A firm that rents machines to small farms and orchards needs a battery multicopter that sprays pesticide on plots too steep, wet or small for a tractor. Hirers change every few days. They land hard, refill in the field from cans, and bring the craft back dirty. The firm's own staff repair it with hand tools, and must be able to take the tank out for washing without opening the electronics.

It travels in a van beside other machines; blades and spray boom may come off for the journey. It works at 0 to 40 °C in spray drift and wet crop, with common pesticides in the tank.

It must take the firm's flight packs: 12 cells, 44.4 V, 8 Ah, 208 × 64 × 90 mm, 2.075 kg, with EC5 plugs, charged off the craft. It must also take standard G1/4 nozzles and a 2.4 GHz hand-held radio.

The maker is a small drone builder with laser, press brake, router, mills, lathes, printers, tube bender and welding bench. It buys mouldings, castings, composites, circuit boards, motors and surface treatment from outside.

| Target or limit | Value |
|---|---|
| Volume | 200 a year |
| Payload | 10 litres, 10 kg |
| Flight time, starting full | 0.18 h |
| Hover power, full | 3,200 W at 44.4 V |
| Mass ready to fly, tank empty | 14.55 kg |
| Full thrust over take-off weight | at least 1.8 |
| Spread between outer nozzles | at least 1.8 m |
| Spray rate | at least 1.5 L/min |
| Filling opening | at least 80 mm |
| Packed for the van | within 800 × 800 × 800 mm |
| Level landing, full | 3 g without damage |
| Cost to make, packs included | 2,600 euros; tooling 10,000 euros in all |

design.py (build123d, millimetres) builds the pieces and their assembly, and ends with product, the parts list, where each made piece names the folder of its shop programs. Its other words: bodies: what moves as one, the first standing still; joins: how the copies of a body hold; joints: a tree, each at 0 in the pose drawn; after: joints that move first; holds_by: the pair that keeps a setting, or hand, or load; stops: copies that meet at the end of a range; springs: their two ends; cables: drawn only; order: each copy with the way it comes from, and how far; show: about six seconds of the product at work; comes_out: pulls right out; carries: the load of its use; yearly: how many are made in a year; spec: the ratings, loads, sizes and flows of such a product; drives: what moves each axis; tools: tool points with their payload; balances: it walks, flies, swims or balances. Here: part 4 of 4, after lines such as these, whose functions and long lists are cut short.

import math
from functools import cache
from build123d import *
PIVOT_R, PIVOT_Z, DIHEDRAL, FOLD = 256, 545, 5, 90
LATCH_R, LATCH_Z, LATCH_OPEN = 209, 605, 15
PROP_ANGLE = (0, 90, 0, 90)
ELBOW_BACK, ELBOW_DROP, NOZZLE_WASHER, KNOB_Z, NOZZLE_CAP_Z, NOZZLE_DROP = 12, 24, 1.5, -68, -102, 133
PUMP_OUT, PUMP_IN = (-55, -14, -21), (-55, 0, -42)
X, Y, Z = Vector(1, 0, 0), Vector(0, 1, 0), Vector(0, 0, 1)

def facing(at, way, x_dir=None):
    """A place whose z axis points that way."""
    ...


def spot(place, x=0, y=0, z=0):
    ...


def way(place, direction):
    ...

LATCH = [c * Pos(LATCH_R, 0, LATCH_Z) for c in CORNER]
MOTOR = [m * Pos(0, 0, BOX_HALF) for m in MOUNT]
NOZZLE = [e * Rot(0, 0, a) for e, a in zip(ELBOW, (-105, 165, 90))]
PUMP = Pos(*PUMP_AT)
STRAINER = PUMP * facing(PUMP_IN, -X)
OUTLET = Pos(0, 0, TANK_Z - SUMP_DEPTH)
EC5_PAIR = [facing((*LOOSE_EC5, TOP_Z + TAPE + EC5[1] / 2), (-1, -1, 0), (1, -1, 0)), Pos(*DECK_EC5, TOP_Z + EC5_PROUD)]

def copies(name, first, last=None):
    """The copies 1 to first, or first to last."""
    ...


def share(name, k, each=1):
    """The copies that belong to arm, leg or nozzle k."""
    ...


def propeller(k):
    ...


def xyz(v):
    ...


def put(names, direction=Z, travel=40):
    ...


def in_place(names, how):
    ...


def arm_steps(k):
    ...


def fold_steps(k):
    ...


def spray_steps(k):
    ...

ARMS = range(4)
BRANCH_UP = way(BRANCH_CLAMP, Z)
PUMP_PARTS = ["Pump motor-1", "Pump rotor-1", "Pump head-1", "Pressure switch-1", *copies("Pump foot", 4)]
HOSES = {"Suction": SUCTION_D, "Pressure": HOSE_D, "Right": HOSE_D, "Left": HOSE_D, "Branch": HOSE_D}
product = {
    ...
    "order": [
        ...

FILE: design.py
        {"group": "floor", "steps": [
            {"put": ["Floor-1"]}, put(copies("Fold base", 4) + copies("Spacer", 9, 12)), put(copies("Floor screw", 20), -Z, 20), put(copies("Grommet", 2), -Z, 15), put(copies("Lead clamp", 4)),
            put(copies("Board post", 8)), put(copies("Stack screw", 4) + copies("Pump board screw", 4), -Z, 60),
            put("Main fuse-1"), put(copies("Fuse screw", 2)), put(copies("Fuse nut", 2), -Z, 20),
            {"group": "board", "steps": [{"put": ["Power board-1"]}, put(copies("Drive socket", 4))]}, put("@board"), put("Pump board-1"),
            put(copies("Tray post", 4)), put("Controller tray-1"), put(copies("Board nut", 8), Z, 20),
            put("Controller pad-1"), put(["Flight controller-1", "Power module-1"], Z, 70), put("Receiver-1")]},
        put(copies("Leg clamp", 8)[::2]), put("@floor"), put(copies("Spacer", 8), Z, 80), put(copies("Leg clamp", 8)[1::2], -Z), put(copies("Leg clamp screw", 8), -Z, 50),
        *[spray_steps(k) for k in range(3)],
        put("Tube clamp-1", BRANCH_UP), put("Tube clamp-2", -BRANCH_UP), put("Tube clamp-3", -BRANCH_UP), put("@spray tube 3", -BRANCH_UP), put("Tube clamp-4", -BRANCH_UP),
        put(copies("Branch screw", 4), BRANCH_UP, 70), put(copies("Branch nut", 4), -BRANCH_UP, 20),
        {"group": "pump", "steps": [{"put": PUMP_PARTS}, put("Pump plate-1"), put(copies("Pump screw", 4), Z, 30), put(copies("Pump nut", 4), -Z, 20)]},
        put("Tube clamp-5"), put("Tube clamp-6", -Z), put("@pump", -Z), put(copies("Pump clamp screw", 4), Z, 50), put(copies("Pump clamp nut", 4), -Z, 20),
        put(copies("Boom clamp", 8)[1::2], Y), put(["@spray tube 1"], -Y, 30), put(["@spray tube 2"], -Y, 30), put(copies("Boom clamp", 8)[::2], -Y),
        put(copies("Boom clamp screw", 4), -Y), put(copies("Boom clamp nut", 4), Y, 20),
        {"group": "tank", "steps": [{"put": ["Tank-1"]}, put("Filler neck-1"), put("Tank outlet-1", -Z), put("Filler sieve-1", Z, 50), put(["Filler cap-1", "Cap gasket-1", "Vent valve-1"]),
                                    put(["Outlet elbow-1", "Valve plug-1", "Elbow collar-1"], -Z, 20)]},
        put(copies("Hanger", 4), Z, 100), put("@tank", Y, 450),
        *[{"put": share(name, k, 2), "path": [[0, 0, -65], [side * 300, 0, 0]]} for name in ("Tank bush", "Hanger screw") for k, side in enumerate((-1, 1))],
        put("Strainer-1", -X, 20), put(["Hose cross-1", *copies("Cross collar", 4)], Y, 200),
        *[in_place([f"{name} hose-1"], "threaded") for name in HOSES],  # bent by hand and pushed into their collets
        *[arm_steps(k) for k in ARMS], *[step for k in ARMS for step in fold_steps(k)], put(copies("XT60 plug", 4)), in_place(copies("Cable tie", 4) + copies("Aerial", 2), "tied"),
        {"group": "rear wall", "steps": [{"put": ["Rear wall-1"]}, put("Panel socket-2", -Y, 20), put(copies("Panel screw", 3, 4), Y, 20)]},
        put(copies("Latch spring", 4)), put(copies("Red latch", 2) + copies("Black latch", 2)), *[put(share("Latch pin", k), way(LATCH[k], -Y), 30) for k in ARMS],
        put(copies("Latch clip", 4), Z, 20),
        put("@rear wall", Z, 80), put(copies("Side wall", 3), Z, 80),
        {"group": "deck", "steps": [{"put": ["Deck-1"]}, put(["Panel socket-1", "Mast grommet-1", "Feed grommet-1", "EC5 tape-1", "Mast-1", "Refill switch-1"]),
                                    put(copies("Mast screw", 2), Z, 20), put(copies("Mast nut", 2), -Z, 20), put("Positioning unit-1"),
                                    put(copies("Panel screw", 2), -Z, 20), put("EC5 panel socket-1", -Z), put(copies("EC5 screw", 2), Z, 20)]},
        put("@deck", Z, 50), put(copies("Deck screw", 28) + copies("Pack post", 4), Z, 30),
        put("Pack tray-1"), put(copies("Pack tray screw", 4), Z, 20), put(["Pack mat-1", "Pump pack tape-1"]),
        *[{"group": f"pack {n}", "steps": [{"put": [f"Flight pack-{n}"]}, put(f"End pad-{n}", X)]} for n in (1, 2)], put("@pack 1"), put("@pack 2", Z, 110), put("Pump pack-1", Z, 110),
        in_place(["Long strap-1", "Short strap-1"], "threaded"),  # pushed through the open gap between deck and tray
        put(["EC5 socket-1", *copies("Balance plug", 2), "Pump balance plug-1"]), put("EC5 plug-1", way(EC5_PAIR[0], Z), 12), put(["EC5 plug-2", "XT60 plug-5"]),
        *[put(names, way(MOTOR[k], Z)) for k in ARMS for names in (propeller(k), share("Propeller plate", k), share("Propeller screw", k, 4))],
    ],
    "show": [
        {"move": {**{f"rotor {k + 1}": (-1) ** k * 1440 + 90 - PROP_ANGLE[k] for k in ARMS}, "pump": 1440}, "seconds": 3, "steady": True},
        {"move": {f"latch {k + 1}": LATCH_OPEN for k in ARMS}, "seconds": 0.3},
        {"move": {f"fold {k + 1}": FOLD for k in ARMS}, "seconds": 1.3},
        {"move": {f"fold {k + 1}": 0 for k in ARMS}, "seconds": 1.3},
        {"move": {f"latch {k + 1}": 0 for k in ARMS}, "seconds": 0.3},
    ],
    "carries": [{"on": ["Tank-1"], "newtons": 105}],
    "spec": {
        "grams": 14550,
        "volts": 44.4, "watts": 3200, "run_hours": 0.18,
        "loads": [*[{"on": f"Motor base-{k + 1}", "newtons": 132, "way": xyz(way(MOTOR[k], Z)), "at": xyz(MOTOR[k].position)} for k in ARMS],  # full thrust
                  {"in": "Tank-1", "bar": 0.05}],  # the tank lies ahead of the pump, and its vent valve lifts at this pressure
        "flows": [{"of": "water", "bar": 0.05, "in": xyz(spot(OUTLET, z=-2)), "out": xyz(spot(STRAINER, z=-8)), "open": {"shut-off": 0}, "shut": {"shut-off": 90}, "bore": 7},
                  *[{"of": "water", "bar": 6.2, "in": xyz(spot(PUMP * facing(PUMP_OUT, -X), z=-8)), "out": xyz(spot(n, z=NOZZLE_CAP_Z - 10)), "bore": 5} for n in NOZZLE]],
    },
}
